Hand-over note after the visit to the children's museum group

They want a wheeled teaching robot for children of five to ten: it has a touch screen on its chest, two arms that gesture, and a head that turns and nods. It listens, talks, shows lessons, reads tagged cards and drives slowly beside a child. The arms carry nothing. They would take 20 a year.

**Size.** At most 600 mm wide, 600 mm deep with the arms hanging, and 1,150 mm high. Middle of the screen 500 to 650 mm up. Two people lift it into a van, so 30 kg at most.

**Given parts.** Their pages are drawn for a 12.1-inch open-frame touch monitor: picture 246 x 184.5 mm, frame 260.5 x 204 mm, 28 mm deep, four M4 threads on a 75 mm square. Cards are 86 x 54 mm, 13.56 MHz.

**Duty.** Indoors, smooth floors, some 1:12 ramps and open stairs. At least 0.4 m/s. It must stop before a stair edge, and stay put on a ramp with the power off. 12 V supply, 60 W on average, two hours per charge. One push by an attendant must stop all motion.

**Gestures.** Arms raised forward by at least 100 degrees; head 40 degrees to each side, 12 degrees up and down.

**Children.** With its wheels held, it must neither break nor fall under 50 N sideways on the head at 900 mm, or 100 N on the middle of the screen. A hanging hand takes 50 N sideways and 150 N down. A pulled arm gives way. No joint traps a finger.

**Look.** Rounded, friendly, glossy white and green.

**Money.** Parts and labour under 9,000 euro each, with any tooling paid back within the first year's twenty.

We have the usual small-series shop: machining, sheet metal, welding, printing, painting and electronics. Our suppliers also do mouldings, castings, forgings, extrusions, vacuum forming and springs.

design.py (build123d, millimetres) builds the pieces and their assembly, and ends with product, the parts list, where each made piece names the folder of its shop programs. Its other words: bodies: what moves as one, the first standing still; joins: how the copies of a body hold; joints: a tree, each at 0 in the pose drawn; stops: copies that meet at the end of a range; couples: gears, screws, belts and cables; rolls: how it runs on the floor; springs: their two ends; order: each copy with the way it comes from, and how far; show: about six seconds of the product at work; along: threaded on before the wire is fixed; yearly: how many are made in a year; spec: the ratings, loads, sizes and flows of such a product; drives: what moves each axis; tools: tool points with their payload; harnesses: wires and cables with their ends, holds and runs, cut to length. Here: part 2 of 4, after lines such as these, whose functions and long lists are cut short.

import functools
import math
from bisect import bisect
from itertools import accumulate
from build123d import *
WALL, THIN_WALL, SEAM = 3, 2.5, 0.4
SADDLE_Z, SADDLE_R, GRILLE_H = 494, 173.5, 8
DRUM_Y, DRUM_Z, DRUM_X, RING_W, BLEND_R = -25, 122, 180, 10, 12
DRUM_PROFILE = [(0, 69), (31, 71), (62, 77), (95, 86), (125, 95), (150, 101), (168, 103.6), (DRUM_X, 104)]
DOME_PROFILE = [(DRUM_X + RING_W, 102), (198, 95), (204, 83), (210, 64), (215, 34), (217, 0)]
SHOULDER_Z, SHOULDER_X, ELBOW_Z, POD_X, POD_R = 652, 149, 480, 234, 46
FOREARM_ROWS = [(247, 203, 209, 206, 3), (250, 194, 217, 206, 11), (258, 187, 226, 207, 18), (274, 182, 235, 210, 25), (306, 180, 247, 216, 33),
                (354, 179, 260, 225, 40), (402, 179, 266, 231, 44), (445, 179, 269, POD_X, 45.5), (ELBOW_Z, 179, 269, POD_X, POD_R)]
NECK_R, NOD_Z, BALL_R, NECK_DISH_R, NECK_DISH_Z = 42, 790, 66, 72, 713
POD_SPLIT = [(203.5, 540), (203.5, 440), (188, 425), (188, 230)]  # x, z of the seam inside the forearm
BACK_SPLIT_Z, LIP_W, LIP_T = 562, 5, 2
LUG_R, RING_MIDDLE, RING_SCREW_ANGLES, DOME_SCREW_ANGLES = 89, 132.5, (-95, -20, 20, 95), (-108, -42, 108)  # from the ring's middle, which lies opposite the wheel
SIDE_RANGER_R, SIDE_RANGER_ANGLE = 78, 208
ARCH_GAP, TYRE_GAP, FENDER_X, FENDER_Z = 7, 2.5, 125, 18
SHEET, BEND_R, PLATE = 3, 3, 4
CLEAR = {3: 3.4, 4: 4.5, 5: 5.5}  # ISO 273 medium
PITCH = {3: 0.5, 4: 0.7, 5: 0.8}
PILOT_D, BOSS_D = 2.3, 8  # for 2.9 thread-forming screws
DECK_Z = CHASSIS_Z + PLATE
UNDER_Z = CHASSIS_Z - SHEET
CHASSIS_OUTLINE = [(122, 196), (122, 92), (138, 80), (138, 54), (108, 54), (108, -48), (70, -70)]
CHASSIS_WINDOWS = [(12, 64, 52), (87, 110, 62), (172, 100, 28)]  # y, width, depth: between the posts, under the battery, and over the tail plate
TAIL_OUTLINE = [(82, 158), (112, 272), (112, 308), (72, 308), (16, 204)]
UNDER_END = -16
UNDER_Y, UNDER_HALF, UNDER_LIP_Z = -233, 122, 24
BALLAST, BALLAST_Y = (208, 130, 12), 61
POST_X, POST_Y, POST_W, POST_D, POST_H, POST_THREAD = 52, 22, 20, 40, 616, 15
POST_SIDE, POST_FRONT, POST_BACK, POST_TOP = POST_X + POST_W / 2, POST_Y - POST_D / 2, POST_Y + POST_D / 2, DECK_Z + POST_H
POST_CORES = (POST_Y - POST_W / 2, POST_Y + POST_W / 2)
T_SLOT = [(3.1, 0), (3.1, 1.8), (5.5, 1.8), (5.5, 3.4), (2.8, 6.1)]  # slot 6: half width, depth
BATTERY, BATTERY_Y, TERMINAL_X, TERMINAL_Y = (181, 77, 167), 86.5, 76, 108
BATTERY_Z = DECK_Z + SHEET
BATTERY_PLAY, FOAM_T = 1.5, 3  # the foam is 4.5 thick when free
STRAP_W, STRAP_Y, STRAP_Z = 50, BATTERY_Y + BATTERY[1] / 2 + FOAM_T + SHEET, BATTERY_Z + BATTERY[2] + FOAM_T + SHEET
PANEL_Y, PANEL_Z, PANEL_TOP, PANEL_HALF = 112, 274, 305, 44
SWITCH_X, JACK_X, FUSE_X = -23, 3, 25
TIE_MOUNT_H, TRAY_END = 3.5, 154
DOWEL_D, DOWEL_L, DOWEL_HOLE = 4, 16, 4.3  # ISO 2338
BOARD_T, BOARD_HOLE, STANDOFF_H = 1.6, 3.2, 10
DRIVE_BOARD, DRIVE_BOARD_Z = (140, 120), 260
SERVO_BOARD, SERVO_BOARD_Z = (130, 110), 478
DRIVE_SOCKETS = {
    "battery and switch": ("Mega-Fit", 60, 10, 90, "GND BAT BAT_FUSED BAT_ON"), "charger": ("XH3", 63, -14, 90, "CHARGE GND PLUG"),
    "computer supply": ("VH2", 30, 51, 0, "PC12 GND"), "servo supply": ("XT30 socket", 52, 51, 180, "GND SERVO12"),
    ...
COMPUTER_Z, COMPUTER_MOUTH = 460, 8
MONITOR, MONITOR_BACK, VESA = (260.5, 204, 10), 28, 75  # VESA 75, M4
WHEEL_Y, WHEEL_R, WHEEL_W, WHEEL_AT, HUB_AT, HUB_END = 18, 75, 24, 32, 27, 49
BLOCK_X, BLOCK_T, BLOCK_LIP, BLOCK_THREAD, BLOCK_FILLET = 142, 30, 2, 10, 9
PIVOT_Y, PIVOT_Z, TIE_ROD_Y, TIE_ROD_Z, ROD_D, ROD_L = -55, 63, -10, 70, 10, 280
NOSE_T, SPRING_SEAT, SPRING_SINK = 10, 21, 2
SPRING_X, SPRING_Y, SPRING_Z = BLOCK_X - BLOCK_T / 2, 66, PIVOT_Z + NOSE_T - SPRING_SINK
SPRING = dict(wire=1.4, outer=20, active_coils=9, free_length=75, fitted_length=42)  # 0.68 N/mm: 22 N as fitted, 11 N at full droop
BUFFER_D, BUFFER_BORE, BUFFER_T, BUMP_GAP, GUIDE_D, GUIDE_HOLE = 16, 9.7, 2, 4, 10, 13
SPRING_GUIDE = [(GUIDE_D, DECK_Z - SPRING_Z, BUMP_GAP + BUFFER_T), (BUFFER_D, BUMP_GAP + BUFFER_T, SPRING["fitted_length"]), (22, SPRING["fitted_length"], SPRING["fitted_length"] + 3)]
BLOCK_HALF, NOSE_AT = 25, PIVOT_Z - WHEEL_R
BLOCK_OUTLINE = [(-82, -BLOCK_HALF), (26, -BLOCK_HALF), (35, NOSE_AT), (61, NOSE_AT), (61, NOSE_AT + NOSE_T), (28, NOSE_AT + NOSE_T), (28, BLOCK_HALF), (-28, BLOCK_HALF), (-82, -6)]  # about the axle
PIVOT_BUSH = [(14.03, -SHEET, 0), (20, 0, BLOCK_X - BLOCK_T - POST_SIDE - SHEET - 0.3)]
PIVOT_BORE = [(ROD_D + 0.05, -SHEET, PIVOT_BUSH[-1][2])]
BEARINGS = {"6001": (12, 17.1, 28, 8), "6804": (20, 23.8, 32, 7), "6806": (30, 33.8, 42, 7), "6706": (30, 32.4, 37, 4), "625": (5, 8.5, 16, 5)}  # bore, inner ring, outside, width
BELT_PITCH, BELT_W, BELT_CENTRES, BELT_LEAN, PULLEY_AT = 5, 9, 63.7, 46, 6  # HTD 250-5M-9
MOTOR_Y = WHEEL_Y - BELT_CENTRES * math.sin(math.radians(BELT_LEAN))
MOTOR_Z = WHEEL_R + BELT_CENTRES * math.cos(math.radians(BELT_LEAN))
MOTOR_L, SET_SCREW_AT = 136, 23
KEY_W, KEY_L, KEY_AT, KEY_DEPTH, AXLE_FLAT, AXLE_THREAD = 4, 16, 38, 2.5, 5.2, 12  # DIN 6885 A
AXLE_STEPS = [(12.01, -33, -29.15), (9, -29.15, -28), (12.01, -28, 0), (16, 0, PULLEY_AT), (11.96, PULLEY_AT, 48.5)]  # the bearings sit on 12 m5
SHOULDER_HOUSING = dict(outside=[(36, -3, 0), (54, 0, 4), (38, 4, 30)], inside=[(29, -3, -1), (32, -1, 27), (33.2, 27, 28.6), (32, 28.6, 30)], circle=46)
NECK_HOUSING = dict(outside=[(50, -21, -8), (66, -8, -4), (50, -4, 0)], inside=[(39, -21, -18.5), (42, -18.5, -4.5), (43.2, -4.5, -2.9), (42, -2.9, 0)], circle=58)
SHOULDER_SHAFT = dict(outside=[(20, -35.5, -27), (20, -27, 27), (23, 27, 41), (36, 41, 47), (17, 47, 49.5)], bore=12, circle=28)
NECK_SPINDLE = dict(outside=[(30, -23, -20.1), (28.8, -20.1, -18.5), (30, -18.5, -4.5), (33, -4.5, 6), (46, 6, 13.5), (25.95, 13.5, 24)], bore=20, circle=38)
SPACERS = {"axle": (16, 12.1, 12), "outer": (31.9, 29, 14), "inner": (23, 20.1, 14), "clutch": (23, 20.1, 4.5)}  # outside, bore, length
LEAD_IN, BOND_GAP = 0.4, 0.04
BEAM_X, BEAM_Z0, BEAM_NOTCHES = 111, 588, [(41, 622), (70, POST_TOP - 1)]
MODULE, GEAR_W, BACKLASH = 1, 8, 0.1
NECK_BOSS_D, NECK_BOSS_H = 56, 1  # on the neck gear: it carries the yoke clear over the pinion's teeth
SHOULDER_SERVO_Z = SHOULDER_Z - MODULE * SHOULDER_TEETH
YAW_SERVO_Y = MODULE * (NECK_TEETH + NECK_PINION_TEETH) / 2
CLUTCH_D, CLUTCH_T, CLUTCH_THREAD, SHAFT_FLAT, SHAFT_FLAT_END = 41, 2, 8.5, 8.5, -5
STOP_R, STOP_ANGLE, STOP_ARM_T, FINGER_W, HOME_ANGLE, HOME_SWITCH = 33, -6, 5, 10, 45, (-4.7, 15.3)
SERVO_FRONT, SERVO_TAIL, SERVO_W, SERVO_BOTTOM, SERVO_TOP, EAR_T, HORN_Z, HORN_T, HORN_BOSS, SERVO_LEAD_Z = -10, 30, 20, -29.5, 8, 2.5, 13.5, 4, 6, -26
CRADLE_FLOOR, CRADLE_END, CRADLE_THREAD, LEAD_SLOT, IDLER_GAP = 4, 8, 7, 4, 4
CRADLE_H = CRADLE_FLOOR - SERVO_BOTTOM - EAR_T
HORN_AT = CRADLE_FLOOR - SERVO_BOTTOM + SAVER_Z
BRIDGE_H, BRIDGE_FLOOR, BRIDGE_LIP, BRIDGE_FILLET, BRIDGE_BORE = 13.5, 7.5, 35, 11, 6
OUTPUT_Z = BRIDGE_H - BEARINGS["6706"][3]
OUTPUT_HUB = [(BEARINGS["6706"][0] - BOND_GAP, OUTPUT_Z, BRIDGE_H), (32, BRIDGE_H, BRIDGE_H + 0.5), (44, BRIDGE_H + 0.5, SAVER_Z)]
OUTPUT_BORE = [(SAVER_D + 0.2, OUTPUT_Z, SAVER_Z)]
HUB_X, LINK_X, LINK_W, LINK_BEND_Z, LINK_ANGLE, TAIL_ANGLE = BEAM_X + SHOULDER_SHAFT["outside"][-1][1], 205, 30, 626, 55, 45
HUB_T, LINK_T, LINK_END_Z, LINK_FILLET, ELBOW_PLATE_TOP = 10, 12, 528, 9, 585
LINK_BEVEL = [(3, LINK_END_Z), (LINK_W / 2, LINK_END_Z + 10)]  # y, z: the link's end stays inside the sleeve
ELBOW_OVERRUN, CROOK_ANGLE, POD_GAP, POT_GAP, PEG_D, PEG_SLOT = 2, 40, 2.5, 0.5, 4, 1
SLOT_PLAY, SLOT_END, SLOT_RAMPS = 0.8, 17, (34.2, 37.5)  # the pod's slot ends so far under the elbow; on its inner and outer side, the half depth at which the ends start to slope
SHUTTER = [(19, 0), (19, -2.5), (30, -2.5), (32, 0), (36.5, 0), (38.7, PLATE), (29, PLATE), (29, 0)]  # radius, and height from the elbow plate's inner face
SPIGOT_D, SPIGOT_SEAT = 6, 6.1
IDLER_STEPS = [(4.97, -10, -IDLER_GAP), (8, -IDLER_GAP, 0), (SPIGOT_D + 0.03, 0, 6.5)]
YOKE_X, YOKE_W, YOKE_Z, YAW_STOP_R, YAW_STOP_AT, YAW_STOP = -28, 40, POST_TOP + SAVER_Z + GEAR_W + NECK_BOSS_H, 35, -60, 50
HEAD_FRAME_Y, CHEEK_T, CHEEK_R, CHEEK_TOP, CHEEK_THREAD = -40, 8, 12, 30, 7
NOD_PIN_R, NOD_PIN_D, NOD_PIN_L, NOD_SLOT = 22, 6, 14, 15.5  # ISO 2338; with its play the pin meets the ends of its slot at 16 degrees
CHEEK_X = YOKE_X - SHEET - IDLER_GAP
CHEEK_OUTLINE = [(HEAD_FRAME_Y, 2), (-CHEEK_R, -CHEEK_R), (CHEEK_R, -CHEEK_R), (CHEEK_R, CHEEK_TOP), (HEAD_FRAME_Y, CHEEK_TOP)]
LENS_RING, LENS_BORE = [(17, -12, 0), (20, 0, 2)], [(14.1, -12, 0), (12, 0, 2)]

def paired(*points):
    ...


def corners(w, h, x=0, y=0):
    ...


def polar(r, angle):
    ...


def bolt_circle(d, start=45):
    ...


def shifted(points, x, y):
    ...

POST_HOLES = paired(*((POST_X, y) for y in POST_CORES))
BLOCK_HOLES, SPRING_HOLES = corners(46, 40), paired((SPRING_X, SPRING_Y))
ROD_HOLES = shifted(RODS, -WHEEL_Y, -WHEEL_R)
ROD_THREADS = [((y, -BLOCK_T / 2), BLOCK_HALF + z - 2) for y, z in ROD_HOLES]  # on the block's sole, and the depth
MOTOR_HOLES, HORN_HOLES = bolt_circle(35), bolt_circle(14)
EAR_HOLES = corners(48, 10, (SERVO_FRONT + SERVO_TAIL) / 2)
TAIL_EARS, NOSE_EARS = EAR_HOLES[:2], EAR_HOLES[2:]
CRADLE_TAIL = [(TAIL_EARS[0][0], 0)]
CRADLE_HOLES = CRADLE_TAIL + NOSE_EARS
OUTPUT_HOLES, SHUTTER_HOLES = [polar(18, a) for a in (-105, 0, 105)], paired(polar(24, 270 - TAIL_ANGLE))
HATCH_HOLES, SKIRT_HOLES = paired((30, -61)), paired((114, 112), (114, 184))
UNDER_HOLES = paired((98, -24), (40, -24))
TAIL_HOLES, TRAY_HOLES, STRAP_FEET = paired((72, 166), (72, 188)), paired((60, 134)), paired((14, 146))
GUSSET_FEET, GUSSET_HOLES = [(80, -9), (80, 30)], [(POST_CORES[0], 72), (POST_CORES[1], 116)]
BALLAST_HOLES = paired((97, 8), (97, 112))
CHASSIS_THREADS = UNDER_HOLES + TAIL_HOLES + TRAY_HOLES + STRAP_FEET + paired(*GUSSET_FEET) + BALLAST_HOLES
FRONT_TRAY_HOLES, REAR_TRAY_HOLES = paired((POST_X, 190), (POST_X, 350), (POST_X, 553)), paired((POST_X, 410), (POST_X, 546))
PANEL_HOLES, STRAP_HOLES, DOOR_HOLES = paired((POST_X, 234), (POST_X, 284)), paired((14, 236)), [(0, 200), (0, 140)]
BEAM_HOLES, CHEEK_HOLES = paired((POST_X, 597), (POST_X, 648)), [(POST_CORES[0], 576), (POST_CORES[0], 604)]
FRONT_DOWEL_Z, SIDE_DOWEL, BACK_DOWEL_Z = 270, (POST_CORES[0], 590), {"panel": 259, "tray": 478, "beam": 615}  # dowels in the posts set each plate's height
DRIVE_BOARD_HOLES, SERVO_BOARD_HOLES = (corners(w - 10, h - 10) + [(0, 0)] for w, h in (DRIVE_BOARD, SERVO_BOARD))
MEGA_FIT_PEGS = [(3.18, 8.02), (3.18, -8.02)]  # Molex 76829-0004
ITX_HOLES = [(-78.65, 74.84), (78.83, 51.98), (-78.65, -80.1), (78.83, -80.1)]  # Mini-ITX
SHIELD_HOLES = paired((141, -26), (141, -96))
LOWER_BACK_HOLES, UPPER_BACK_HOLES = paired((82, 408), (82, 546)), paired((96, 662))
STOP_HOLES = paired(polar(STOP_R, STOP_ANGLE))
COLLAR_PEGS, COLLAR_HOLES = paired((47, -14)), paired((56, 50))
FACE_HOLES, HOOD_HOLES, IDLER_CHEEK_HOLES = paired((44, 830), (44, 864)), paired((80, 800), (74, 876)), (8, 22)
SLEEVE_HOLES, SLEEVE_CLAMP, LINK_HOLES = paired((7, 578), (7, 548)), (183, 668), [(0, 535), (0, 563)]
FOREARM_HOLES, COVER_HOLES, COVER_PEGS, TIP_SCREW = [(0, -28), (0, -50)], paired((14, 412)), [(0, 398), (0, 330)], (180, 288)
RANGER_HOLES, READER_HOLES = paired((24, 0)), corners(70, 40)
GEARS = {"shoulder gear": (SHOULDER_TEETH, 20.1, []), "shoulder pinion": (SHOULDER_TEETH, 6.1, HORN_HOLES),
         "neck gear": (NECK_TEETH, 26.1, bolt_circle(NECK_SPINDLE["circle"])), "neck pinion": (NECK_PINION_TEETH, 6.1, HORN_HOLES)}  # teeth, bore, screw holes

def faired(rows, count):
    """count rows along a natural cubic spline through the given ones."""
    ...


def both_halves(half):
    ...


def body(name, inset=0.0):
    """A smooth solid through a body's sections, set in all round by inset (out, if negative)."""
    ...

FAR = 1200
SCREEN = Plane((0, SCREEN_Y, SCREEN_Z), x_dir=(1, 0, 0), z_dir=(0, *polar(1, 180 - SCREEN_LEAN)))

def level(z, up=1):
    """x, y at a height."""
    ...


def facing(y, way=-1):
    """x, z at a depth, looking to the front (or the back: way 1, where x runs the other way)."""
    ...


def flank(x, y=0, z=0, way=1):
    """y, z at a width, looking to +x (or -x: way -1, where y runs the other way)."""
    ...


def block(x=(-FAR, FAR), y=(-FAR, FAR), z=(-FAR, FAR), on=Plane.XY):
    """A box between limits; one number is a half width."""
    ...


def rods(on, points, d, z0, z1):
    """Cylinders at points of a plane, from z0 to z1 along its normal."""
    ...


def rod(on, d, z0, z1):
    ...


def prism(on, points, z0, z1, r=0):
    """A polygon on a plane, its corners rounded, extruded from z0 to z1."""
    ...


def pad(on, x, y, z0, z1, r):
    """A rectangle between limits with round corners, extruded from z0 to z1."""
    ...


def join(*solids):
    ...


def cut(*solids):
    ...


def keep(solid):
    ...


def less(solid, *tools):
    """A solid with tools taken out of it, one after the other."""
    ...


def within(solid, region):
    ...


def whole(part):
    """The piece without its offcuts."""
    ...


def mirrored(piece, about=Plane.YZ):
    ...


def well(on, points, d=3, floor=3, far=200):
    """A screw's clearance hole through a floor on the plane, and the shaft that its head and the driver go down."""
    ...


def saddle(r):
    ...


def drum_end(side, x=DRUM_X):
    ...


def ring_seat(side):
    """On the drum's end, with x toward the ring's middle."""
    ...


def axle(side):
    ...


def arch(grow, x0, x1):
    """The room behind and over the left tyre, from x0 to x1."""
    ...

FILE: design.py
def grille(region):
    """The black band that is bonded inside the waist's rim; air enters through its slots."""
    slots = [block((SADDLE_R + 2, SADDLE_R + GRILLE_H - 1.5), 1, 200, Plane((0, 0, SADDLE_Z), x_dir=(x, 0, z), z_dir=(0, 1, 0)))
             for x, z in (polar(1, 271 + a) for a in range(-26, 26, 2))]
    with BuildPart() as part:
        add(body("waist", WALL + 0.1))
        keep(within(saddle(SADDLE_R + 2 * GRILLE_H), region))
        cut(body("waist", WALL + 0.1 + LIP_T))
        cut(*slots)
    return part.part


def make_front_grille():
    with BuildPart() as part:
        add(grille(block(y=(-FAR, -SEAM), z=(0, 388))))
        cut(saddle(SADDLE_R))
    return whole(part)


def make_rear_grille():
    with BuildPart() as part:
        add(grille(block(y=(0, FAR), z=(0, 388))))
        cut(body("chest", -1))
    return whole(part)


def make_ring():
    (_, inner), (_, outer) = DRUM_PROFILE[-1], DOME_PROFILE[0]
    with BuildPart() as part:
        with BuildSketch(Plane.XZ):
            with BuildLine():
                ThreePointArc((inner, 0), (inner - 0.4, RING_W / 2), (outer, RING_W))
                Polyline((outer, RING_W), (outer - 4, RING_W), (outer - 4, 0), (inner, 0))
            make_face()
        revolve(axis=Axis.Z)
        either_dome = sorted({s * a for a in DOME_SCREW_ANGLES for s in (1, -1)})
        for angles, height, d in ((RING_SCREW_ANGLES, WALL, CLEAR[3]), (either_dome, RING_W, PILOT_D)):
            join(*(pad(Plane(Rot(0, 0, a)), (LUG_R - 5, outer - 1), 5, 0, height, 2) for a in angles))
            cut(*rods(Plane.XY, [polar(LUG_R, a) for a in angles], d, 0, height))
        cut(ring_seat(1).location.inverse() * rod(axle(1), 2 * (WHEEL_R + ARCH_GAP + WALL), 0, 60))  # the tyre passes through this gap
    return part.part


def dome_curve():
    """From the rim to the crown."""
    return Edge.make_spline([Vector(r, 0, x - DRUM_X - RING_W) for r, x in faired(both_halves([(r, x) for x, r in DOME_PROFILE]), 25)[:13]])


def dome(inset):
    curve = dome_curve()
    points = [curve @ (k / 12) - Vector(0, 1, 0).cross(curve % (k / 12)) * inset for k in range(13)]
    with BuildPart() as part:
        with BuildSketch(Plane.XZ.rotated((0, 0, 45))):
            with BuildLine():
                crown = Spline(*((p.X, p.Z) for p in points[:-1]), (0, points[-1].Z))
                Polyline(crown @ 1, (0, points[0].Z), crown @ 0)
            make_face()
        revolve(axis=Axis.Z)
    return part.part


def side_ranger_seat():
    """In the left dome's own frame."""
    curve = dome_curve()
    at = min((k / 200 for k in range(200)), key=lambda u: abs((curve @ u).X - SIDE_RANGER_R))
    return Plane(Rot(0, 0, SIDE_RANGER_ANGLE) * Plane(curve @ at, x_dir=(0, 1, 0), z_dir=Vector(0, 1, 0).cross(curve % at)).offset(-13.5).location)


@functools.cache
def make_dome_left():
    ranger = side_ranger_seat()
    screws = [polar(LUG_R, RING_MIDDLE + a) for a in DOME_SCREW_ANGLES]
    rim, tyre, own = DRUM_X + RING_W, BLOCK_X + WHEEL_AT + WHEEL_W + TYRE_GAP, drum_end(1, DRUM_X + RING_W).location.inverse()
    with BuildPart() as part:
        add(dome(0))
        join(own * within(arch(WALL, rim, tyre + WALL), block(y=(SEAM, FAR), z=(FENDER_Z, FAR))))  # the fender's outer side
        cut(own * arch(0, DRUM_X, tyre))
        cut(less(dome(WALL), rods(Plane.XY, screws, 11, -5, 30) + rods(ranger, RANGER_HOLES, 7, 0, 20)))
        cut(*well(Plane.XY, screws), *rods(ranger, paired((11.5, 0)), 15, 0, 20), *rods(ranger, RANGER_HOLES, PILOT_D, 0, 9))
    return whole(part)


def make_dome_right():
    return mirrored(make_dome_left())


# ================================================================ arm shells
def pod_room(ahead, grow=POD_GAP):
    """The room that the forearm's top turns in."""
    (_, inner, outer, _, _), up = FOREARM_ROWS[-1], 1 if ahead else -1
    half = [(POD_X + c * ((outer - POD_X if c > 0 else POD_X - inner) + grow), up * s * (POD_R + grow)) for c, s in (polar(1, a) for a in range(0, 181, 15))]
    with BuildPart() as part:
        with BuildSketch(Plane.XZ.shift_origin((0, 0, ELBOW_Z))):
            with BuildLine():
                Spline(*half, tangents=[(0, up), (0, -up)])
                Polyline(half[0], *([(half[0][0], -60), (half[-1][0], -60)] if ahead else []), half[-1])
            make_face()
        if ahead:
            extrude(amount=60, both=True, dir=(0, *polar(1, 180 - CROOK_ANGLE)))
        else:
            revolve(axis=Axis((0, 0, ELBOW_Z), (1, 0, 0)))
    return part.part


@functools.cache
def sleeve():
    """The left upper arm's cover, before it is parted."""
    seat = flank(LINK_X - PLATE, way=-1)
    room = less(body("arm", THIN_WALL), block(x=(0, SHOULDER_X + THIN_WALL)),
                [pad(seat, 12.5, (z - 5.5, z + 5.5), 0, 40, 5) for y, z in SLEEVE_HOLES if y > 0] + rods(facing(0), [SLEEVE_CLAMP], 11, -50, 50))
    with BuildPart() as part:
        add(body("arm"))
        cut(block(x=(0, SHOULDER_X)))
        cut(room)
        cut(rod(Plane((0, 0, SHOULDER_Z), x_dir=(0, 0, 1), z_dir=(1, 0, 0)), 23.4, 140, 155), *well(seat, SLEEVE_HOLES, far=30))
    return part.part


@functools.cache
def make_upper_arm_front_left():
    with BuildPart() as part:
        add(sleeve())
        join(less(within(body("arm", 1), pod_room(True, POD_GAP + 3)), block((LINK_X - 8, LINK_X + LINK_T + 1), (-LINK_W / 2 - 1, FAR))))  # closes the crook
        keep(block(y=(-FAR, 0)))
        cut(pod_room(True), *rods(facing(0), [SLEEVE_CLAMP], PILOT_D, 0, 8))
    return whole(part)


@functools.cache
def make_upper_arm_rear_left():
    with BuildPart() as part:
        add(sleeve())
        keep(block(y=(0, FAR)))
        cut(pod_room(False), *well(facing(0, 1), paired(SLEEVE_CLAMP)[1:]))
    return whole(part)


def make_upper_arm_front_right():
    return mirrored(make_upper_arm_front_left())


def make_upper_arm_rear_right():
    return mirrored(make_upper_arm_rear_left())


def pod_slot():
    """Runs over the forearm's top and is filled by the shutter."""
    with BuildPart() as part:
        for x, half in zip((LINK_X - PLATE - SLOT_PLAY, LINK_X + SLOT_PLAY), SLOT_RAMPS):
            with BuildSketch(flank(x, 0, ELBOW_Z - SLOT_END)):
                side = [(half, 0), (half + 10, -15), (half + 10, 70)]
                Polygon(*side, *((-y, z) for y, z in side[::-1]), align=None)
        loft(ruled=True)
    return part.part


@functools.cache
def make_elbow_shutter_left():
    """A ring on the elbow plate that lies flush in the forearm's slot at every angle."""
    on = flank(LINK_X - PLATE, 0, ELBOW_Z)
    with BuildPart() as part:
        with BuildSketch(Plane(on.location * Plane.XZ.location)):
            Polygon(*SHUTTER, align=None)
        revolve(axis=Axis(on.origin, on.z_dir))
        extrude(on * elbow_plate_outline(0.2), amount=PLATE, mode=Mode.SUBTRACT)
        cut(block((-LINK_W / 2 - 2.5, 0), (0, 29), 10, on) + block((-LINK_W / 2 - 0.2, LINK_W / 2 + 5), (0, POD_R), 10, on))
        cut(*rods(on, SHUTTER_HOLES, CLEAR[3], -3, 0), *rods(elbow(1), CRADLE_TAIL, 7, -10, 0), *rods(on, FOREARM_HOLES[:1], 7, -3, PLATE))
    return part.part


def make_elbow_shutter_right():
    return mirrored(make_elbow_shutter_left())


@functools.cache
def pod():
    """The left forearm's cover, before it is parted."""
    elbow, (_, _, seat_d, seat_w) = flank(0, 0, ELBOW_Z), BEARINGS["625"]
    idler, link = LINK_X - PLATE - IDLER_GAP, LINK_X + HORN_AT + SHEET
    stops = [block((SERVO_TAIL - 1, 60), (s * SERVO_W / 2, s * 34), (LINK_X + 3, LINK_X + CRADLE_H - 2), Plane(elbow.location * Rot(0, 0, 270 + s * (TAIL_ANGLE + ELBOW_OVERRUN))))
             for s in (1, -1)]  # they meet the servo's cradle just past each end of the range
    room = less(body("forearm", THIN_WALL), stops, [rod(elbow, seat_d + 6, 170, idler)] + rods(elbow, FOREARM_HOLES, BOSS_D, link, 280)
                + rods(flank(0), COVER_HOLES + COVER_PEGS, 10, 170, 280) + rods(flank(0), [(0, TIP_SCREW[1])], BOSS_D, 170, 280))
    with BuildPart() as part:
        add(body("forearm"))
        cut(room)
        cut(pod_slot())
        cut(rod(elbow, seat_d + 2 * POT_GAP, idler - seat_w, idler + 1) + rod(elbow, seat_d - 3, idler - seat_w - 2.5, idler), *rods(elbow, FOREARM_HOLES, PILOT_D, link, link + 7.5))
    return part.part


def pod_inner_side():
    return prism(facing(0), POD_SPLIT + [(150, POD_SPLIT[-1][1]), (150, POD_SPLIT[0][1])], -60, 60)


@functools.cache
def make_forearm_left():
    seam, (upper, lower), hole = flank(POD_SPLIT[-1][0]), COVER_PEGS, PEG_D + 0.3
    with BuildPart() as part:
        add(pod())
        cut(pod_inner_side())
        cut(*rods(seam, COVER_HOLES + [(0, TIP_SCREW[1])], PILOT_D, 0, 10))
        with BuildSketch(seam):  # the upper peg places the cover; the lower one, in a slot, only keeps it from turning
            with Locations(upper):
                Circle(hole / 2)
            with Locations(lower):
                SlotCenterToCenter(PEG_SLOT, hole, rotation=90)
        extrude(amount=4, mode=Mode.SUBTRACT)
    return whole(part)


@functools.cache
def make_forearm_cover_left():
    tip = flank(TIP_SCREW[0], 0, TIP_SCREW[1])
    with BuildPart() as part:
        add(pod())
        keep(pod_inner_side())
        join(rod(tip, BOSS_D - 1, 0, 5), *rods(flank(POD_SPLIT[-1][0]), COVER_PEGS, PEG_D, -1, 3))
        cut(rod(tip, CLEAR[3], -1, 20), *well(flank(POD_SPLIT[-1][0], way=-1), COVER_HOLES, far=40))
    return whole(part)


def make_forearm_right():
    return mirrored(make_forearm_left())


def make_forearm_cover_right():
    return mirrored(make_forearm_cover_left())


# ================================================================ frame but for the underplate
def strip(on, line, z0, z1, t=SHEET, r=BEND_R):
    """Sheet bent along a centre line that lies on a plane, as wide as z0 to z1."""
    with BuildPart() as part:
        with BuildSketch(on.offset(z0)):
            with BuildLine():
                middle = FilletPolyline(*line, radius=r + t / 2)
            trace(middle.edges(), line_width=t)
        extrude(amount=z1 - z0, dir=on.z_dir)
    return part.part


def circles(points, d):
    """Holes in a sketch."""
    with Locations(*points):
        Circle(d / 2, mode=Mode.SUBTRACT)


def make_chassis():
    with BuildPart() as part:
        with BuildSketch() as plan:
            Polygon(*(CHASSIS_OUTLINE[::-1] + [(-x, y) for x, y in CHASSIS_OUTLINE]), align=None)
            fillet(plan.vertices(), 6)
            for y, wide, deep in CHASSIS_WINDOWS:
                with Locations((0, y)):
                    RectangleRounded(wide, deep, 8, mode=Mode.SUBTRACT)
            circles(POST_HOLES + SPRING_HOLES, CLEAR[5])
            circles(HATCH_HOLES + SKIRT_HOLES, CLEAR[4])
            circles(CHASSIS_THREADS, 4)
        extrude(amount=PLATE)
    return part.part


def make_underplate():
    """Screwed under the chassis; it carries the front casters on welded studs."""
    with BuildPart() as part:
        add(strip(flank(0), [(60, SHEET / 2), (UNDER_Y + SHEET / 2, SHEET / 2), (UNDER_Y + SHEET / 2, UNDER_LIP_Z - UNDER_Z)], -UNDER_HALF - 1, UNDER_HALF + 1))
        with BuildSketch() as plan:
            Polygon((UNDER_HALF, UNDER_END), (-UNDER_HALF, UNDER_END), (-UNDER_HALF, UNDER_Y - 1), (UNDER_HALF, UNDER_Y - 1), align=None)
            fillet(plan.vertices().filter_by(lambda v: v.Y > -60 and abs(v.X) > 1), 6)
            circles(UNDER_HOLES + HATCH_HOLES, CLEAR[4])
        extrude(amount=30, both=True, mode=Mode.INTERSECT)
        fillet(part.edges().filter_by(Axis.Y).group_by(Axis.Z)[0], 5)
    return part.part


def make_tail_plate():
    """Carries a caster under each rear corner, on welded studs."""
    with BuildPart() as part:
        with BuildSketch() as plan:
            Polygon(*TAIL_OUTLINE, *((-x, y) for x, y in TAIL_OUTLINE[::-1]), align=None)
            fillet(plan.vertices(), 5)
            circles(TAIL_HOLES, CLEAR[4])
        extrude(amount=SHEET)
    return part.part


def make_ballast_plate():
    """Screwed under the chassis; its larger holes clear the posts' screws and the tips of the gussets'."""
    with BuildPart() as part:
        with BuildSketch():
            with Locations((0, BALLAST_Y)):
                RectangleRounded(BALLAST[0], BALLAST[1], 8)
            circles(BALLAST_HOLES, CLEAR[4])
            circles(POST_HOLES, 11)
            circles(paired(GUSSET_FEET[1]), 5)
        extrude(amount=BALLAST[2])
    return part.part


def post_section():
    """20 x 40 profile, slot 6: its outline and its middle void."""
    groove = [(-w, d) for w, d in T_SLOT] + T_SLOT[::-1]
    outline = []
    for k, (across, along, slots) in enumerate([(POST_W / 2, POST_D / 2, (-POST_W / 2, POST_W / 2)), (POST_D / 2, POST_W / 2, (0,))] * 2):
        side = [(across, 1 - along), *((across - d, at + w) for at in slots for w, d in groove), (across, along - 1)]
        outline += [((complex(*p) * 1j ** k).real, (complex(*p) * 1j ** k).imag) for p in side]
    return outline, [(8, -2.5), (8, 2.5), (5.5, 2.5), (2.5, 5.5), (-2.5, 5.5), (-5.5, 2.5), (-8, 2.5), (-8, -2.5), (-5.5, -2.5), (-2.5, -5.5), (2.5, -5.5), (5.5, -2.5)]


# In the post's own frame: where each dowel's hole starts, and its way; it runs through one core.
POST_DOWELS = [((0, -POST_D / 2, FRONT_DOWEL_Z - DECK_Z), (0, 1, 0)), ((POST_W / 2, SIDE_DOWEL[0] - POST_Y, SIDE_DOWEL[1] - DECK_Z), (-1, 0, 0)),
               *(((0, POST_D / 2, z - DECK_Z), (0, -1, 0)) for z in BACK_DOWEL_Z.values())]


def make_post():
    outline, void = post_section()
    with BuildPart() as part:
        with BuildSketch():
            Polygon(*outline, align=None)
            Polygon(*void, align=None, mode=Mode.SUBTRACT)
        extrude(amount=POST_H)
        cut(*(hole for end in (level(0, -1), level(POST_H)) for hole in tapped(end, [(0, y - POST_Y) for y in POST_CORES], 5, POST_THREAD)))
        cut(*(rod(Plane(spot, z_dir=way), DOWEL_D, 0, POST_W) for spot, way in POST_DOWELS))
    return part.part


def tapped(on, points, d, depth):
    """Blind threads under a plane, with the tap drill three pitches deeper."""
    return [a + b for a, b in zip(rods(on, points, d, -depth, 0), rods(on, points, d - PITCH[d], -depth - 3 * PITCH[d], 0))]


@functools.cache
def make_gusset_left():
    """Braces a post and carries the bogie's pivot; the bogie's rear rod swings clear in the wider hole."""
    wall = POST_SIDE + SHEET / 2
    with BuildPart() as part:
        add(strip(facing(0), [(wall, 130), (wall, DECK_Z + SHEET / 2), (88, DECK_Z + SHEET / 2)], -70, 70))
        keep(prism(flank(0), [(-18, 30), (POST_BACK, 30), (POST_BACK, 126), (20, 126), (-14, 90), (-66, 74), (-66, 52), (-18, 56)], 0, 100, 5))
        cut(rod(flank(POST_SIDE, PIVOT_Y, PIVOT_Z), round(PIVOT_BUSH[0][0]), 0, SHEET), rod(flank(POST_SIDE, TIE_ROD_Y, TIE_ROD_Z - 2.3), ROD_D + 9, 0, SHEET))
        cut(*rods(level(DECK_Z), GUSSET_FEET, CLEAR[4], 0, SHEET), *rods(flank(POST_SIDE), GUSSET_HOLES, CLEAR[5], 0, SHEET))
    return part.part


def make_gusset_right():
    return mirrored(make_gusset_left())


def make_battery_tray():
    side, floor, front = BATTERY[0] / 2 + BATTERY_PLAY + SHEET / 2, DECK_Z + SHEET / 2, BATTERY_Y - BATTERY[1] / 2 - SHEET / 2
    with BuildPart() as part:
        add(strip(facing(0), [(side, 80), (side, floor), (-side, floor), (-side, 80)], -122, -58))
        join(strip(flank(0), [(front, 70), (front, floor), (TRAY_END, floor)], -72, 72))
        cut(*rods(level(DECK_Z), TRAY_HOLES + STRAP_FEET, CLEAR[4], 0, SHEET), pad(level(DECK_Z), 50, (68, 116), -1, 4, 8))
    return part.part


def make_battery_strap():
    """Closes round the battery from the rear panel to the chassis."""
    wall, top, leg, foot = POST_BACK + 1.5 * SHEET, STRAP_Z - SHEET / 2, STRAP_Y - SHEET / 2, BATTERY_Z + SHEET / 2
    with BuildPart() as part:
        add(strip(flank(0), [(wall, 244), (wall, top), (leg, top), (leg, foot), (TRAY_END, foot)], -STRAP_W / 2, STRAP_W / 2))
        cut(*rods(facing(wall), STRAP_HOLES, CLEAR[3], -2, 2), *rods(facing(leg), DOOR_HOLES, 3, -2, 2), *rods(level(foot), STRAP_FEET, CLEAR[4], -2, 2))
    return part.part


def make_rear_panel():
    wall, top, face = POST_BACK + SHEET / 2, PANEL_TOP - SHEET / 2, facing(PANEL_Y)
    with BuildPart() as part:
        add(strip(flank(0), [(wall, 230), (wall, top), (PANEL_Y - SHEET / 2, top), (PANEL_Y - SHEET / 2, PANEL_Z - 19)], -PANEL_HALF, PANEL_HALF))
        join(pad(facing(POST_BACK, 1), POST_SIDE, (225, 292), 0, SHEET, 3))
        cut(*rods(facing(wall), PANEL_HOLES, CLEAR[5], -2, 2), *rods(facing(wall), STRAP_HOLES, 3, -2, 2), *rods(facing(wall), paired((POST_X, BACK_DOWEL_Z["panel"])), DOWEL_HOLE, -2, 2),
            block((SWITCH_X - 9.6, SWITCH_X + 9.6), (PANEL_Z - 6.45, PANEL_Z + 6.45), 4, face), *rods(face, [(JACK_X, PANEL_Z)], 8.2, -1, 4), *rods(face, [(FUSE_X, PANEL_Z)], 12.3, -1, 4))
    return part.part


def make_front_tray():
    """Carries the drive board and, above it, the computer."""
    half = [(70, 180), (70, 368), (88, 368), (88, 548), (62, 548), (62, 561), (14, 561), (14, 596)]
    with BuildPart() as part:
        with BuildSketch() as plan:
            Polygon(*half, *((-x, z) for x, z in half[::-1]), align=None)
            fillet(plan.vertices(), 4)
            with Locations((0, COMPUTER_Z)):
                RectangleRounded(76, 130, 10, mode=Mode.SUBTRACT)
            circles(FRONT_TRAY_HOLES, CLEAR[5])
            circles(paired((POST_X, FRONT_DOWEL_Z)), DOWEL_HOLE)
            circles(shifted(DRIVE_BOARD_HOLES, 0, DRIVE_BOARD_Z) + shifted(ITX_HOLES, 0, COMPUTER_Z), 4.2)
        extrude(amount=SHEET)
    return part.part


def make_rear_tray():
    """Carries the servo board and the lower back."""
    with BuildPart() as part:
        with BuildSketch():
            with Locations((0, SERVO_BOARD_Z)):
                RectangleRounded(180, 156, 5)
                with Locations((0, 34), (0, -34)):
                    RectangleRounded(76, 40, 10, mode=Mode.SUBTRACT)
            circles(REAR_TRAY_HOLES, CLEAR[5])
            circles(paired((POST_X, BACK_DOWEL_Z["tray"])), DOWEL_HOLE)
            circles(LOWER_BACK_HOLES, 3)
            circles(shifted(SERVO_BOARD_HOLES, 0, SERVO_BOARD_Z), 4.2)
        extrude(amount=SHEET)
    return part.part


def make_screen_bracket():
    web, cheek = SCREEN.offset(-MONITOR_BACK), POST_SIDE + SHEET / 2
    across = Plane(web.origin, x_dir=web.x_dir, z_dir=web.y_dir)
    root = [web.from_local_coords((0, v, w)) for v, w in ((52, -20), (52, 5), (-8, 5), (-8, -20))]
    with BuildPart() as part:
        add(strip(across, [(cheek, 120), (cheek, SHEET / 2), (-cheek, SHEET / 2), (-cheek, 120)], -30, 110))
        keep(prism(flank(0), [(p.Y, p.Z) for p in root] + [(POST_Y, 566), (POST_Y, 614)], -80, 80, 4))
        join(pad(web, 149, (-104, -15), -SHEET, 0, 6), block(54, (-16, -7), (-SHEET, 0), web))
        cut(pad(web, 122, (-130, -50), -4, 1, 12), *rods(web, corners(VESA, VESA) + SHIELD_HOLES, CLEAR[4], -4, 1), *rods(flank(0), CHEEK_HOLES, CLEAR[5], -80, 80))
        cut(pad(flank(0, *SIDE_DOWEL), (-3, 20), DOWEL_HOLE / 2, -80, 80, 2))  # slides onto the dowels
    return part.part


def servo_window(on):
    """The opening and the four M3 holes for a servo whose ears lie on the plane."""
    return [block((SERVO_FRONT - 0.3, SERVO_TAIL + 0.3), SERVO_W / 2 + 0.3, (-1, 5), on), *rods(on, EAR_HOLES, 3, -1, 5)]


def shoulder(side):
    return flank(side * BEAM_X, 0, SHOULDER_Z, side)


def home_seat(side):
    """The home switch faces the stop arm's finger while the arm hangs."""
    return Plane(shoulder(side).location * Pos(*polar(STOP_R, 90 + side * HOME_ANGLE)))


def shoulder_servo(side):
    return Plane((side * BEAM_X, 0, SHOULDER_SERVO_Z), x_dir=(0, -1, 0), z_dir=(-side, 0, 0))


YAW_SERVO = Plane((0, YAW_SERVO_Y, 0), x_dir=(-1, 0, 0), z_dir=(0, 0, 1))


def make_shoulder_beam():
    flange, web, top = BEAM_X - SHEET / 2, POST_BACK + SHEET / 2, SHOULDER_Z + 30
    with BuildPart() as part:
        add(strip(level(0), [(flange, -50), (flange, web), (-flange, web), (-flange, -50)], BEAM_Z0 - 5, top + 5))
        keep(prism(flank(0), [(-42, BEAM_Z0), (60, BEAM_Z0), (60, top), (-30, top), (-42, SHOULDER_Z + 8)], -150, 150, 6))
        for half, floor in BEAM_NOTCHES:
            cut(pad(facing(web), half, (floor, 720), -2, 2, 5))
        cut(*rods(facing(web), BEAM_HOLES, CLEAR[5], -2, 2), *rods(facing(web), UPPER_BACK_HOLES, 3, -2, 2), *rods(facing(web), paired((POST_X, BACK_DOWEL_Z["beam"])), DOWEL_HOLE, -2, 2))
        for s in (1, -1):
            cut(rod(shoulder(s), SHOULDER_HOUSING["outside"][0][0] + 0.2, -4, 1), *rods(shoulder(s), bolt_circle(SHOULDER_HOUSING["circle"]), 3, -4, 1),
                *rods(shoulder(s), STOP_HOLES, CLEAR[5], -4, 1), rod(home_seat(s), 5, -4, 1), *servo_window(shoulder_servo(s)))
    return part.part


def make_neck_plate():
    with BuildPart() as part:
        with BuildSketch():
            with Locations((0, 13)):
                RectangleRounded(2 * POST_SIDE + 4, 100, 14)
            circles([(0, 0)], NECK_HOUSING["outside"][-1][0] + 0.2)
            circles(bolt_circle(NECK_HOUSING["circle"]) + COLLAR_HOLES, 3)
            circles([polar(YAW_STOP_R, YAW_STOP_AT)], 5)
            circles(POST_HOLES, CLEAR[5])
            circles(COLLAR_PEGS, PEG_D + 0.3)
        extrude(amount=PLATE)
        cut(*servo_window(YAW_SERVO))
    return part.part


# ================================================================ wheel drives
def turned(outside, inside=()):
    """Revolves steps (diameter, from, to) about Z, with a lead-in at both ends, outside and in."""
    def run(steps, way):
        points = [(d / 2, z) for d, z0, z1 in steps for z in (z0, z1)]
        (r0, z0), (r1, z1) = points[0], points[-1]
        return [(r0 - way * LEAD_IN, z0), (r0, z0 + LEAD_IN), *points[1:-1], (r1, z1 - LEAD_IN), (r1 - way * LEAD_IN, z1)]
    with BuildSketch(Plane.XZ) as profile:
        Polygon(*run(outside, 1), *(run(inside, -1) if inside else [(0, outside[0][1]), (0, outside[-1][2])])[::-1], align=None)
    revolve(profile.sketch, Axis.Z)


BLOCK_SOLE = Plane((0, -BLOCK_HALF, 0), x_dir=(1, 0, 0), z_dir=(0, -1, 0))


def block_nose(side=1):
    """On top of the nose, in the middle of the spring's seat."""
    return Plane((side * (SPRING_Y - WHEEL_Y), NOSE_AT + NOSE_T, -BLOCK_T / 2), x_dir=(1, 0, 0), z_dir=(0, 1, 0))


@functools.cache
def make_bearing_block_left():
    """A side of the bogie; the spring stands on its nose."""
    seat = BEARINGS["6001"][2]
    with BuildPart() as part:
        with BuildSketch() as side:
            Polygon(*BLOCK_OUTLINE, align=None)
            fillet([side.vertices().sort_by_distance((*BLOCK_OUTLINE[k], 0))[0] for k in (2, 5)], BLOCK_FILLET)
            circles(ROD_HOLES, ROD_D)
        extrude(amount=-BLOCK_T)
        cut(rod(Plane.XY, seat, BLOCK_LIP - BLOCK_T, 0), rod(Plane.XY, seat - 4, -BLOCK_T, 0))
        back, *_, face = part.edges().filter_by(lambda edge: edge.is_closed).group_by(Axis.Z)
        chamfer(face.sort_by(SortBy.RADIUS)[-1:] + back.sort_by(SortBy.RADIUS)[:-1], LEAD_IN)
        cut(*tapped(Plane.XY, BLOCK_HOLES, 4, BLOCK_THREAD), *(hole for spot, depth in ROD_THREADS for hole in tapped(BLOCK_SOLE, [spot], 5, depth)))
        cut(rod(block_nose(), GUIDE_HOLE, -NOSE_T - 1, 0) + rod(block_nose(), SPRING_SEAT, -SPRING_SINK, 0))
    return part.part


def make_bearing_block_right():
    return mirrored(make_bearing_block_left())

def make_pivot_bush():
    """Pressed into a gusset; it bears the bogie's front rod and spaces the bearing block."""
    with BuildPart() as part:
        turned(PIVOT_BUSH, PIVOT_BORE)
    return part.part


def make_spring_guide():
    """Stands on the chassis: its head is the spring's upper seat, and its shoulder carries the upper buffer."""
    with BuildPart() as part:
        turned(SPRING_GUIDE)
        cut(*tapped(level(SPRING_GUIDE[0][1], -1), [(0, 0)], 5, BLOCK_THREAD))
    return part.part


def make_bogie_spring():
    with BuildPart() as part:
        with BuildSketch():
            Circle(SPRING["outer"] / 2)
            circles([(0, 0)], SPRING["outer"] - 2 * SPRING["wire"])
        extrude(amount=SPRING["fitted_length"])
    return part.part


def make_axle():
    with BuildPart() as part:
        turned(AXLE_STEPS)
        with BuildSketch(Plane((0, 6 - KEY_DEPTH, KEY_AT), x_dir=(0, 0, 1), z_dir=(0, 1, 0))):
            SlotOverall(KEY_L, KEY_W)
        extrude(amount=5, mode=Mode.SUBTRACT)
        cut(block(8, (AXLE_FLAT, 8), (SET_SCREW_AT - 3, SET_SCREW_AT + 3)), *tapped(level(AXLE_STEPS[-1][2]), [(0, 0)], 5, AXLE_THREAD))
    return part.part


def spacer(kind):
    outside, bore, length = SPACERS[kind]
    with BuildPart() as part:
        turned([(outside, 0, length)], [(bore, 0, length)])
    return part.part


def make_axle_spacer():
    return spacer("axle")


def make_motor_plate():
    """Its slots run along the belt, to tension it; a key reaches their screws past the pulley."""
    motor = (MOTOR_Y - WHEEL_Y, MOTOR_Z - WHEEL_R)
    with BuildPart() as part:
        with BuildSketch() as plan:
            Polygon((-30, -28), (30, -28), (30, 28), *shifted([(12, 24), (-12, 24), (-24, 12), (-24, -14)], *motor), align=None)
            fillet(plan.vertices(), 6)
            with Locations(*BLOCK_HOLES):
                SlotCenterToCenter(3, CLEAR[4], rotation=90 + BELT_LEAN, mode=Mode.SUBTRACT)
            circles([(0, 0)], 24)
            circles([motor], 25.3)
            circles(shifted(MOTOR_HOLES, *motor), CLEAR[4])
        extrude(amount=SHEET)
    return part.part


# ================================================================ shoulders, elbows and neck
def housing(sizes):
    with BuildPart() as part:
        turned(sizes["outside"], sizes["inside"])
        cut(*rods(Plane.XY, bolt_circle(sizes["circle"]), CLEAR[3], *sizes["outside"][1][1:]))
    return part.part


def make_shoulder_housing():
    return housing(SHOULDER_HOUSING)


def make_neck_housing():
    return housing(NECK_HOUSING)


def hollow_shaft(sizes, start):
    steps = sizes["outside"]
    turned(steps, [(sizes["bore"], steps[0][1], steps[-1][2])])
    cut(*rods(Plane.XY, bolt_circle(sizes["circle"], start), 3, *steps[-2][1:]))


def make_shoulder_shaft():
    with BuildPart() as part:
        hollow_shaft(SHOULDER_SHAFT, 0)
        cut(*(block(10, (s * SHAFT_FLAT, s * 12), (-40, SHAFT_FLAT_END)) for s in (1, -1)))  # they key the clutch plates and the stop arm
    return part.part


def make_neck_spindle():
    with BuildPart() as part:
        hollow_shaft(NECK_SPINDLE, 45)
    return part.part


def make_outer_spacer():
    return spacer("outer")


def make_inner_spacer():
    return spacer("inner")


def make_clutch_spacer():
    return spacer("clutch")


def keyed_bore():
    return within(rod(Plane.XY, 20.3, 0, STOP_ARM_T), block(y=SHAFT_FLAT + 0.12))


def make_clutch_plate():
    """Two of them, each with a bonded lining, squeeze the shoulder gear."""
    with BuildPart() as part:
        with BuildSketch():
            Circle(CLUTCH_D / 2)
        extrude(amount=CLUTCH_T)
        cut(keyed_bore())
    return part.part


def make_stop_arm():
    """Meets a screw's head 5 degrees past each end of the range, and trips the home switch, which gives the arm's zero again after the clutch has slipped."""
    with BuildPart() as part:
        with BuildSketch() as plan:
            Circle(16)
            RectangleRounded(FINGER_W, STOP_R + 4, 2, align=(Align.CENTER, Align.MIN))
            fillet(plan.vertices().filter_by_position(Axis.Y, 10, 20), 4)
        extrude(amount=STOP_ARM_T)
        cut(keyed_bore())
    return part.part


def gear(teeth, bore, holes=()):
    """A spur gear, 20 degree involute, with a tooth on +X."""
    pitch = MODULE * teeth / 2
    base, tip, root = pitch * math.cos(math.radians(20)), pitch + MODULE, pitch - 1.25 * MODULE
    involute = lambda r: math.tan(a := math.acos(min(base / r, 1))) - a
    half = lambda r: math.degrees((math.pi * MODULE / 2 - BACKLASH) / (2 * pitch) + involute(pitch) - involute(r))
    edges = []
    for at in (360 * k / teeth for k in range(teeth)):
        up, down = ([polar(r, at + way * half(r)) for r in (root, pitch, tip)] for way in (-1, 1))
        edges += [Edge.make_three_point_arc(*up), Edge.make_three_point_arc(up[2], polar(tip, at), down[2]), Edge.make_three_point_arc(*down[::-1]),
                  Edge.make_line(down[0], polar(root, at + 360 / teeth - half(root)))]
    with BuildPart() as part:
        with BuildSketch():
            add(Face(Wire(edges)))
            circles([(0, 0)], bore)
            if holes:
                circles(holes, CLEAR[3])
        extrude(amount=GEAR_W)
    return part.part


def make_shoulder_gear():
    return gear(*GEARS["shoulder gear"])


def make_shoulder_pinion():
    return gear(*GEARS["shoulder pinion"])


def make_neck_gear():
    teeth, bore, holes = GEARS["neck gear"]
    with BuildPart() as part:
        add(gear(teeth, bore, holes))
        with BuildSketch(level(GEAR_W)):
            Circle(NECK_BOSS_D / 2)
            circles([(0, 0)], bore)
            circles(holes, CLEAR[3])
        extrude(amount=NECK_BOSS_H)
    return part.part


def make_neck_pinion():
    return gear(*GEARS["neck pinion"])


def elbow(side):
    """On the arm link's inner face; x runs along the servo, down and forward."""
    return Plane((side * LINK_X, 0, ELBOW_Z), x_dir=(0, *polar(1, 270 - TAIL_ANGLE)), z_dir=(side, 0, 0))


NOD = Plane((YOKE_X, 0, NOD_Z), x_dir=(0, 0, 1), z_dir=(1, 0, 0))


def arm_link_outline():
    """Seen from the front, about the middle of the hub's face."""
    run, slope, end = LINK_X - HUB_X, math.tan(math.radians(LINK_ANGLE)), LINK_END_Z - SHOULDER_Z
    under = lambda x: (x, LINK_BEND_Z - SHOULDER_Z - x / slope)
    over = lambda x: (x, under(x)[1] + LINK_T / math.sin(math.radians(LINK_ANGLE)))
    return [(0, 16), under(0), under(run), (run, end), (run + LINK_T, end), over(run + LINK_T), over(HUB_T), (HUB_T, 16)]


LINK_HUB = Plane((0, 0, -LINK_W / 2), x_dir=(0, 0, -1), z_dir=(1, 0, 0))
LINK_FOOT = Plane(LINK_HUB.location * Pos(0, -SHOULDER_Z, LINK_X - HUB_X))


def make_arm_link():
    """The cranked bar from the shoulder shaft to the elbow plate."""
    outline = arm_link_outline()
    with BuildPart() as part:
        with BuildSketch() as side:
            Polygon(*outline, align=None)
            fillet([side.vertices().sort_by_distance((*corner, 0))[0] for corner in outline[2::4]], LINK_FILLET)
        extrude(amount=-LINK_W)
        cut(rod(LINK_HUB, SHOULDER_SHAFT["outside"][-1][0] + 0.2, 0, HUB_T), *rods(LINK_HUB, bolt_circle(SHOULDER_SHAFT["circle"]), CLEAR[3], 0, HUB_T),
            *rods(LINK_FOOT, LINK_HOLES, 5, 0, LINK_T))
        cut(*(prism(LINK_FOOT, [(s * y, z) for y, z in (*LINK_BEVEL, (LINK_W / 2, LINK_END_Z))], 0, LINK_T) for s in (1, -1)))
    return part.part


def elbow_plate_outline(grow=0.0):
    (tail, _), (head, half), _ = CRADLE_HOLES
    lug, wide = math.hypot(*SHUTTER_HOLES[0]), 12 + 2 * grow
    with BuildSketch(mode=Mode.PRIVATE) as outline:
        Rectangle(LINK_W + 2 * grow, ELBOW_PLATE_TOP - ELBOW_Z, align=(Align.CENTER, Align.MIN))
        Circle(LINK_W / 2 + grow)
        for angle, length in ((270 - TAIL_ANGLE, tail), (270 + TAIL_ANGLE, lug)):
            with Locations(polar(length / 2, angle)):
                SlotCenterToCenter(length, wide, rotation=angle)
        with Locations(polar(head / 2, 270 - TAIL_ANGLE)):
            RectangleRounded(wide - head, wide + 2 * half, wide / 2, rotation=270 - TAIL_ANGLE)
    return outline.sketch


def make_elbow_plate():
    """Enters the forearm through its slot; it carries the servo's cradle on one face, and the idler pin and the shutter on the other."""
    with BuildPart() as part:
        with BuildSketch():
            add(elbow_plate_outline())
            with Locations(Rot(0, 0, 270 - TAIL_ANGLE)):
                circles(CRADLE_HOLES, CLEAR[3])
            circles([(0, 0)], SPIGOT_D)
            circles(shifted(LINK_HOLES, 0, -ELBOW_Z), CLEAR[5])
            circles(shifted(SLEEVE_HOLES, 0, -ELBOW_Z) + SHUTTER_HOLES, 3)
        extrude(amount=PLATE)
    return part.part


CRADLE_OUTLINE = [(SERVO_FRONT - CRADLE_END, -SERVO_W / 2), (SERVO_TAIL + CRADLE_END, -SERVO_W / 2), (SERVO_TAIL + CRADLE_END, SERVO_W / 2), (SERVO_FRONT - CRADLE_END, SERVO_W / 2)]
CRADLE_GAP, CRADLE_BED = (SERVO_FRONT - 0.1, SERVO_TAIL + 0.1), CRADLE_FLOOR - 0.3
CRADLE_NOSE = Plane((SERVO_FRONT - CRADLE_END, 0, CRADLE_FLOOR), x_dir=(0, 0, 1), z_dir=(-1, 0, 0))


def make_servo_cradle():
    """Holds a servo by its ears, and is centred on the idler pin's spigot; for both elbows and the nod."""
    with BuildPart() as part:
        with BuildSketch():
            Polygon(*CRADLE_OUTLINE, align=None)
            circles([(0, 0)], SPIGOT_SEAT)
        extrude(amount=CRADLE_H)
        cut(block(CRADLE_GAP, SERVO_W, (CRADLE_BED, CRADLE_H)))
        with BuildSketch(CRADLE_NOSE):  # the way of the servo's lead
            SlotOverall(CRADLE_H + LEAD_SLOT, LEAD_SLOT, align=(Align.MIN, Align.CENTER))
        extrude(amount=-CRADLE_END, mode=Mode.SUBTRACT)
        cut(*tapped(level(0, -1), CRADLE_TAIL, 3, CRADLE_THREAD), *tapped(level(CRADLE_H), TAIL_EARS, 3, CRADLE_THREAD), *rods(Plane.XY, NOSE_EARS, CLEAR[3], 0, CRADLE_H))
    return part.part


BRIDGE_HALF = [(SERVO_TAIL + CRADLE_END, SERVO_W / 2), (21, SERVO_W / 2), (9, 22), (-9, 22), (-22, 9)]
BRIDGE_OUTLINE, BRIDGE_SPAN = BRIDGE_HALF + [(x, -y) for x, y in BRIDGE_HALF[::-1]], SERVO_TOP + 0.2


def make_bearing_bridge():
    """Stands on the servo's ears, is screwed through them to the cradle, and seats the output bearing."""
    with BuildPart() as part:
        with BuildSketch() as plan:
            Polygon(*BRIDGE_OUTLINE, align=None)
            fillet([plan.vertices().sort_by_distance((*BRIDGE_OUTLINE[k], 0))[0] for k in (1, -2)], BRIDGE_FILLET)
        extrude(amount=BRIDGE_H)
        cut(rod(Plane.XY, BEARINGS["6706"][2] + BOND_GAP, OUTPUT_Z, BRIDGE_H), rod(Plane.XY, BRIDGE_LIP, BRIDGE_FLOOR, BRIDGE_H))
        chamfer(part.edges().filter_by(lambda edge: edge.is_closed).sort_by(Axis.Z)[-1], LEAD_IN)
        cut(block(CRADLE_GAP, z=(0, BRIDGE_SPAN)))
        cut(*rods(Plane.XY, NOSE_EARS, 3, 0, BRIDGE_FLOOR), *rods(Plane.XY, TAIL_EARS, CLEAR[3], 0, BRIDGE_FLOOR), *rods(Plane.XY, TAIL_EARS, BRIDGE_BORE, BRIDGE_FLOOR, BRIDGE_H))
    return part.part


def make_output_hub():
    """Runs in the output bearing and carries the forearm's link or the head frame on its flange."""
    with BuildPart() as part:
        turned(OUTPUT_HUB, OUTPUT_BORE)
        cut(*rods(Plane.XY, OUTPUT_HOLES, 3, *OUTPUT_HUB[-1][1:]))
    return part.part


def make_idler_pin():
    """Pressed into the plate up to its collar, which takes the joint's thrust one way; the output hub's shoulder takes it the other way."""
    with BuildPart() as part:
        turned(IDLER_STEPS)
    return part.part


def make_forearm_link():
    length = -FOREARM_HOLES[-1][1]
    with BuildPart() as part:
        with BuildSketch():
            with Locations((0, -length / 2)):
                SlotCenterToCenter(length, 24, rotation=90)
            Circle(OUTPUT_HUB[-1][0] / 2 + 1)
            circles([(0, 0)], HORN_BOSS + 0.4)
            circles(bolt_circle(14, 0) + FOREARM_HOLES + [(y, x) for x, y in OUTPUT_HOLES], CLEAR[3])
        extrude(amount=SHEET)
    return part.part


def make_neck_yoke():
    wall = YOKE_X - SHEET / 2
    with BuildPart() as part:
        add(strip(facing(0), [(wall, NOD_Z + 50), (wall, YOKE_Z + SHEET / 2), (0, YOKE_Z + SHEET / 2)], -YOKE_W, YOKE_W))
        keep(pad(flank(0), YOKE_W / 2, (600, NOD_Z + 41), -50, 50, 8))
        with BuildSketch(level(YOKE_Z)):
            Circle(YAW_STOP_R + 6)
            Polygon((0, 0), *(polar(90, YAW_STOP_AT + k * (YAW_STOP + 11)) for k in (-1, 0, 1)), align=None, mode=Mode.INTERSECT)
            Circle(24.5)
        extrude(amount=SHEET)
        with BuildSketch(level(YOKE_Z)):
            SlotArc(Edge.make_three_point_arc(*(polar(YAW_STOP_R, YAW_STOP_AT + k * YAW_STOP) for k in (-1, 0, 1))), 5.8)
            Circle(NECK_SPINDLE["outside"][-1][0] / 2 + 0.125)
        extrude(amount=SHEET, mode=Mode.SUBTRACT)
        with BuildSketch(NOD):  # the nod's stop pin runs in it
            SlotArc(Edge.make_three_point_arc(*(polar(NOD_PIN_R, k * NOD_SLOT) for k in (-1, 0, 1))), NOD_PIN_D + 0.4)
        extrude(amount=SHEET, both=True, mode=Mode.SUBTRACT)
        cut(*rods(level(YOKE_Z), bolt_circle(NECK_SPINDLE["circle"]), CLEAR[3], 0, SHEET), rod(NOD, SPIGOT_D, -4, 1), *rods(NOD, CRADLE_HOLES, CLEAR[3], -4, 1))
    return part.part


def make_head_frame():
    web, leg = HEAD_FRAME_Y - SHEET / 2, YOKE_X + HORN_AT + SHEET / 2
    side_view = [(-60, 2), (-30, 2), (-22, -CHEEK_R), (24, -CHEEK_R), (24, 10), (4, CHEEK_TOP), (-60, CHEEK_TOP)]
    with BuildPart() as part:
        add(strip(level(NOD_Z), [(CHEEK_X - CHEEK_T - 2, web), (leg, web), (leg, 30)], -30, 40))
        keep(prism(flank(0, 0, NOD_Z), side_view, -60, 60, 6))
        join(pad(facing(HEAD_FRAME_Y), 52, (NOD_Z + CHEEK_TOP + 4, 872), 0, SHEET, 5), block((CHEEK_X - CHEEK_T - 2, 8), (NOD_Z + 20, 830), (0, SHEET), facing(HEAD_FRAME_Y)))
        cut(*rods(facing(web), FACE_HOLES + [(CHEEK_X - CHEEK_T / 2, NOD_Z + z) for z in IDLER_CHEEK_HOLES], CLEAR[3], -2, 2),
            rod(NOD.offset(HORN_AT), HORN_BOSS + 0.4, -1, 4), *rods(NOD.offset(HORN_AT), HORN_HOLES + OUTPUT_HOLES, CLEAR[3], -1, 4))
    return part.part


CHEEK_END = Plane((HEAD_FRAME_Y, 0, -CHEEK_T / 2), x_dir=(0, 1, 0), z_dir=(-1, 0, 0))


def make_idler_cheek():
    """Carries the nod's idler bearing and stop pin on the head frame."""
    _, _, seat, width = BEARINGS["625"]
    with BuildPart() as part:
        with BuildSketch():
            Polygon(*CHEEK_OUTLINE, align=None)
        extrude(amount=-CHEEK_T)
        cut(rod(Plane.XY, seat + BOND_GAP, -width, 0), rod(Plane.XY, seat - 3, -CHEEK_T, 0))
        chamfer(part.edges().filter_by(GeomType.CIRCLE).sort_by(Axis.Z)[-1], LEAD_IN)
        cut(*rods(Plane.XY, [(0, NOD_PIN_R)], NOD_PIN_D, -CHEEK_T, 0), *tapped(CHEEK_END, [(z, 0) for z in IDLER_CHEEK_HOLES], 3, CHEEK_THREAD))
    return part.part


def make_lens_ring():
    with BuildPart() as part:
        turned(LENS_RING, LENS_BORE)
    return part.part


def board(size, holes, pegs=()):
    with BuildPart() as part:
        with BuildSketch():
            Rectangle(*size)
            circles(holes, BOARD_HOLE)
            if pegs:
                circles(pegs, 3)
        extrude(amount=BOARD_T)
    return part.part


def make_drive_board():
    return board(DRIVE_BOARD, DRIVE_BOARD_HOLES, shifted(MEGA_FIT_PEGS, *DRIVE_SOCKETS["battery and switch"][1:3]))


def make_servo_board():
    return board(SERVO_BOARD, SERVO_BOARD_HOLES)


# ================================================================ bought parts
def unit(solids, holes=()):
    """A bought part, from its plain solids and its holes."""
    with BuildPart() as part:
        for solid in solids:
            add(solid)
        if holes:
            cut(*holes)
    return part.part


def stack(*steps):
    return [rod(Plane.XY, *step) for step in steps]


def hexagon(across, z0, z1):
    return prism(Plane.XY, [polar(across / math.sqrt(3), a) for a in range(0, 360, 60)], z0, z1)


def washer(outside, bore, height):
    return unit(stack((outside, 0, height)), stack((bore, 0, height)))


def pin(d, length):
    with BuildPart() as part:
        turned([(d, 0, length)])
    return part.part


def nut(d, across, height):
    return unit([hexagon(across, 0, height)], stack((d, 0, height)))


@functools.cache
def screw(name):
    kind, size = name.split()
    d, length = map(float, size.lstrip("M").split("x"))
    if kind == "ISO4026":
        return unit(stack((d, -length, 0)), [hexagon(d / 2, -2, 0)])
    head, high, crown = {"ISO4762": (1.5 * d + 1, d, 0.1 * d), "ISO7380": (1.9 * d, 0.55 * d, 0.46 * d), "TAPPING": (1.9 * d, 0.83 * d, 0.35 * d)}[kind]
    with BuildPart() as part:
        Cylinder(head / 2, high, align=(Align.CENTER, Align.CENTER, Align.MIN))
        fillet(part.edges().sort_by(Axis.Z)[-1], crown)
        if kind == "TAPPING":
            join(rod(Plane.XY, d, 0.8 * d - length, 0), Solid.make_cone(0.1 * d, d / 2, 0.8 * d, level(-length)))
            cut(block(1.4, 0.35, (1, 3)) + block(0.35, 1.4, (1, 3)))
        else:
            join(rod(Plane.XY, d, -length, 0))
            cut(hexagon(0.7 * d, 0.45 * high, high))
    return part.part


def make_battery_pad():
    return unit([pad(Plane.XY, 20, 20, 0, FOAM_T, 3)])


def inner_ring(size):
    bore, ring, _, width = BEARINGS[size]
    return washer(ring, bore, width)
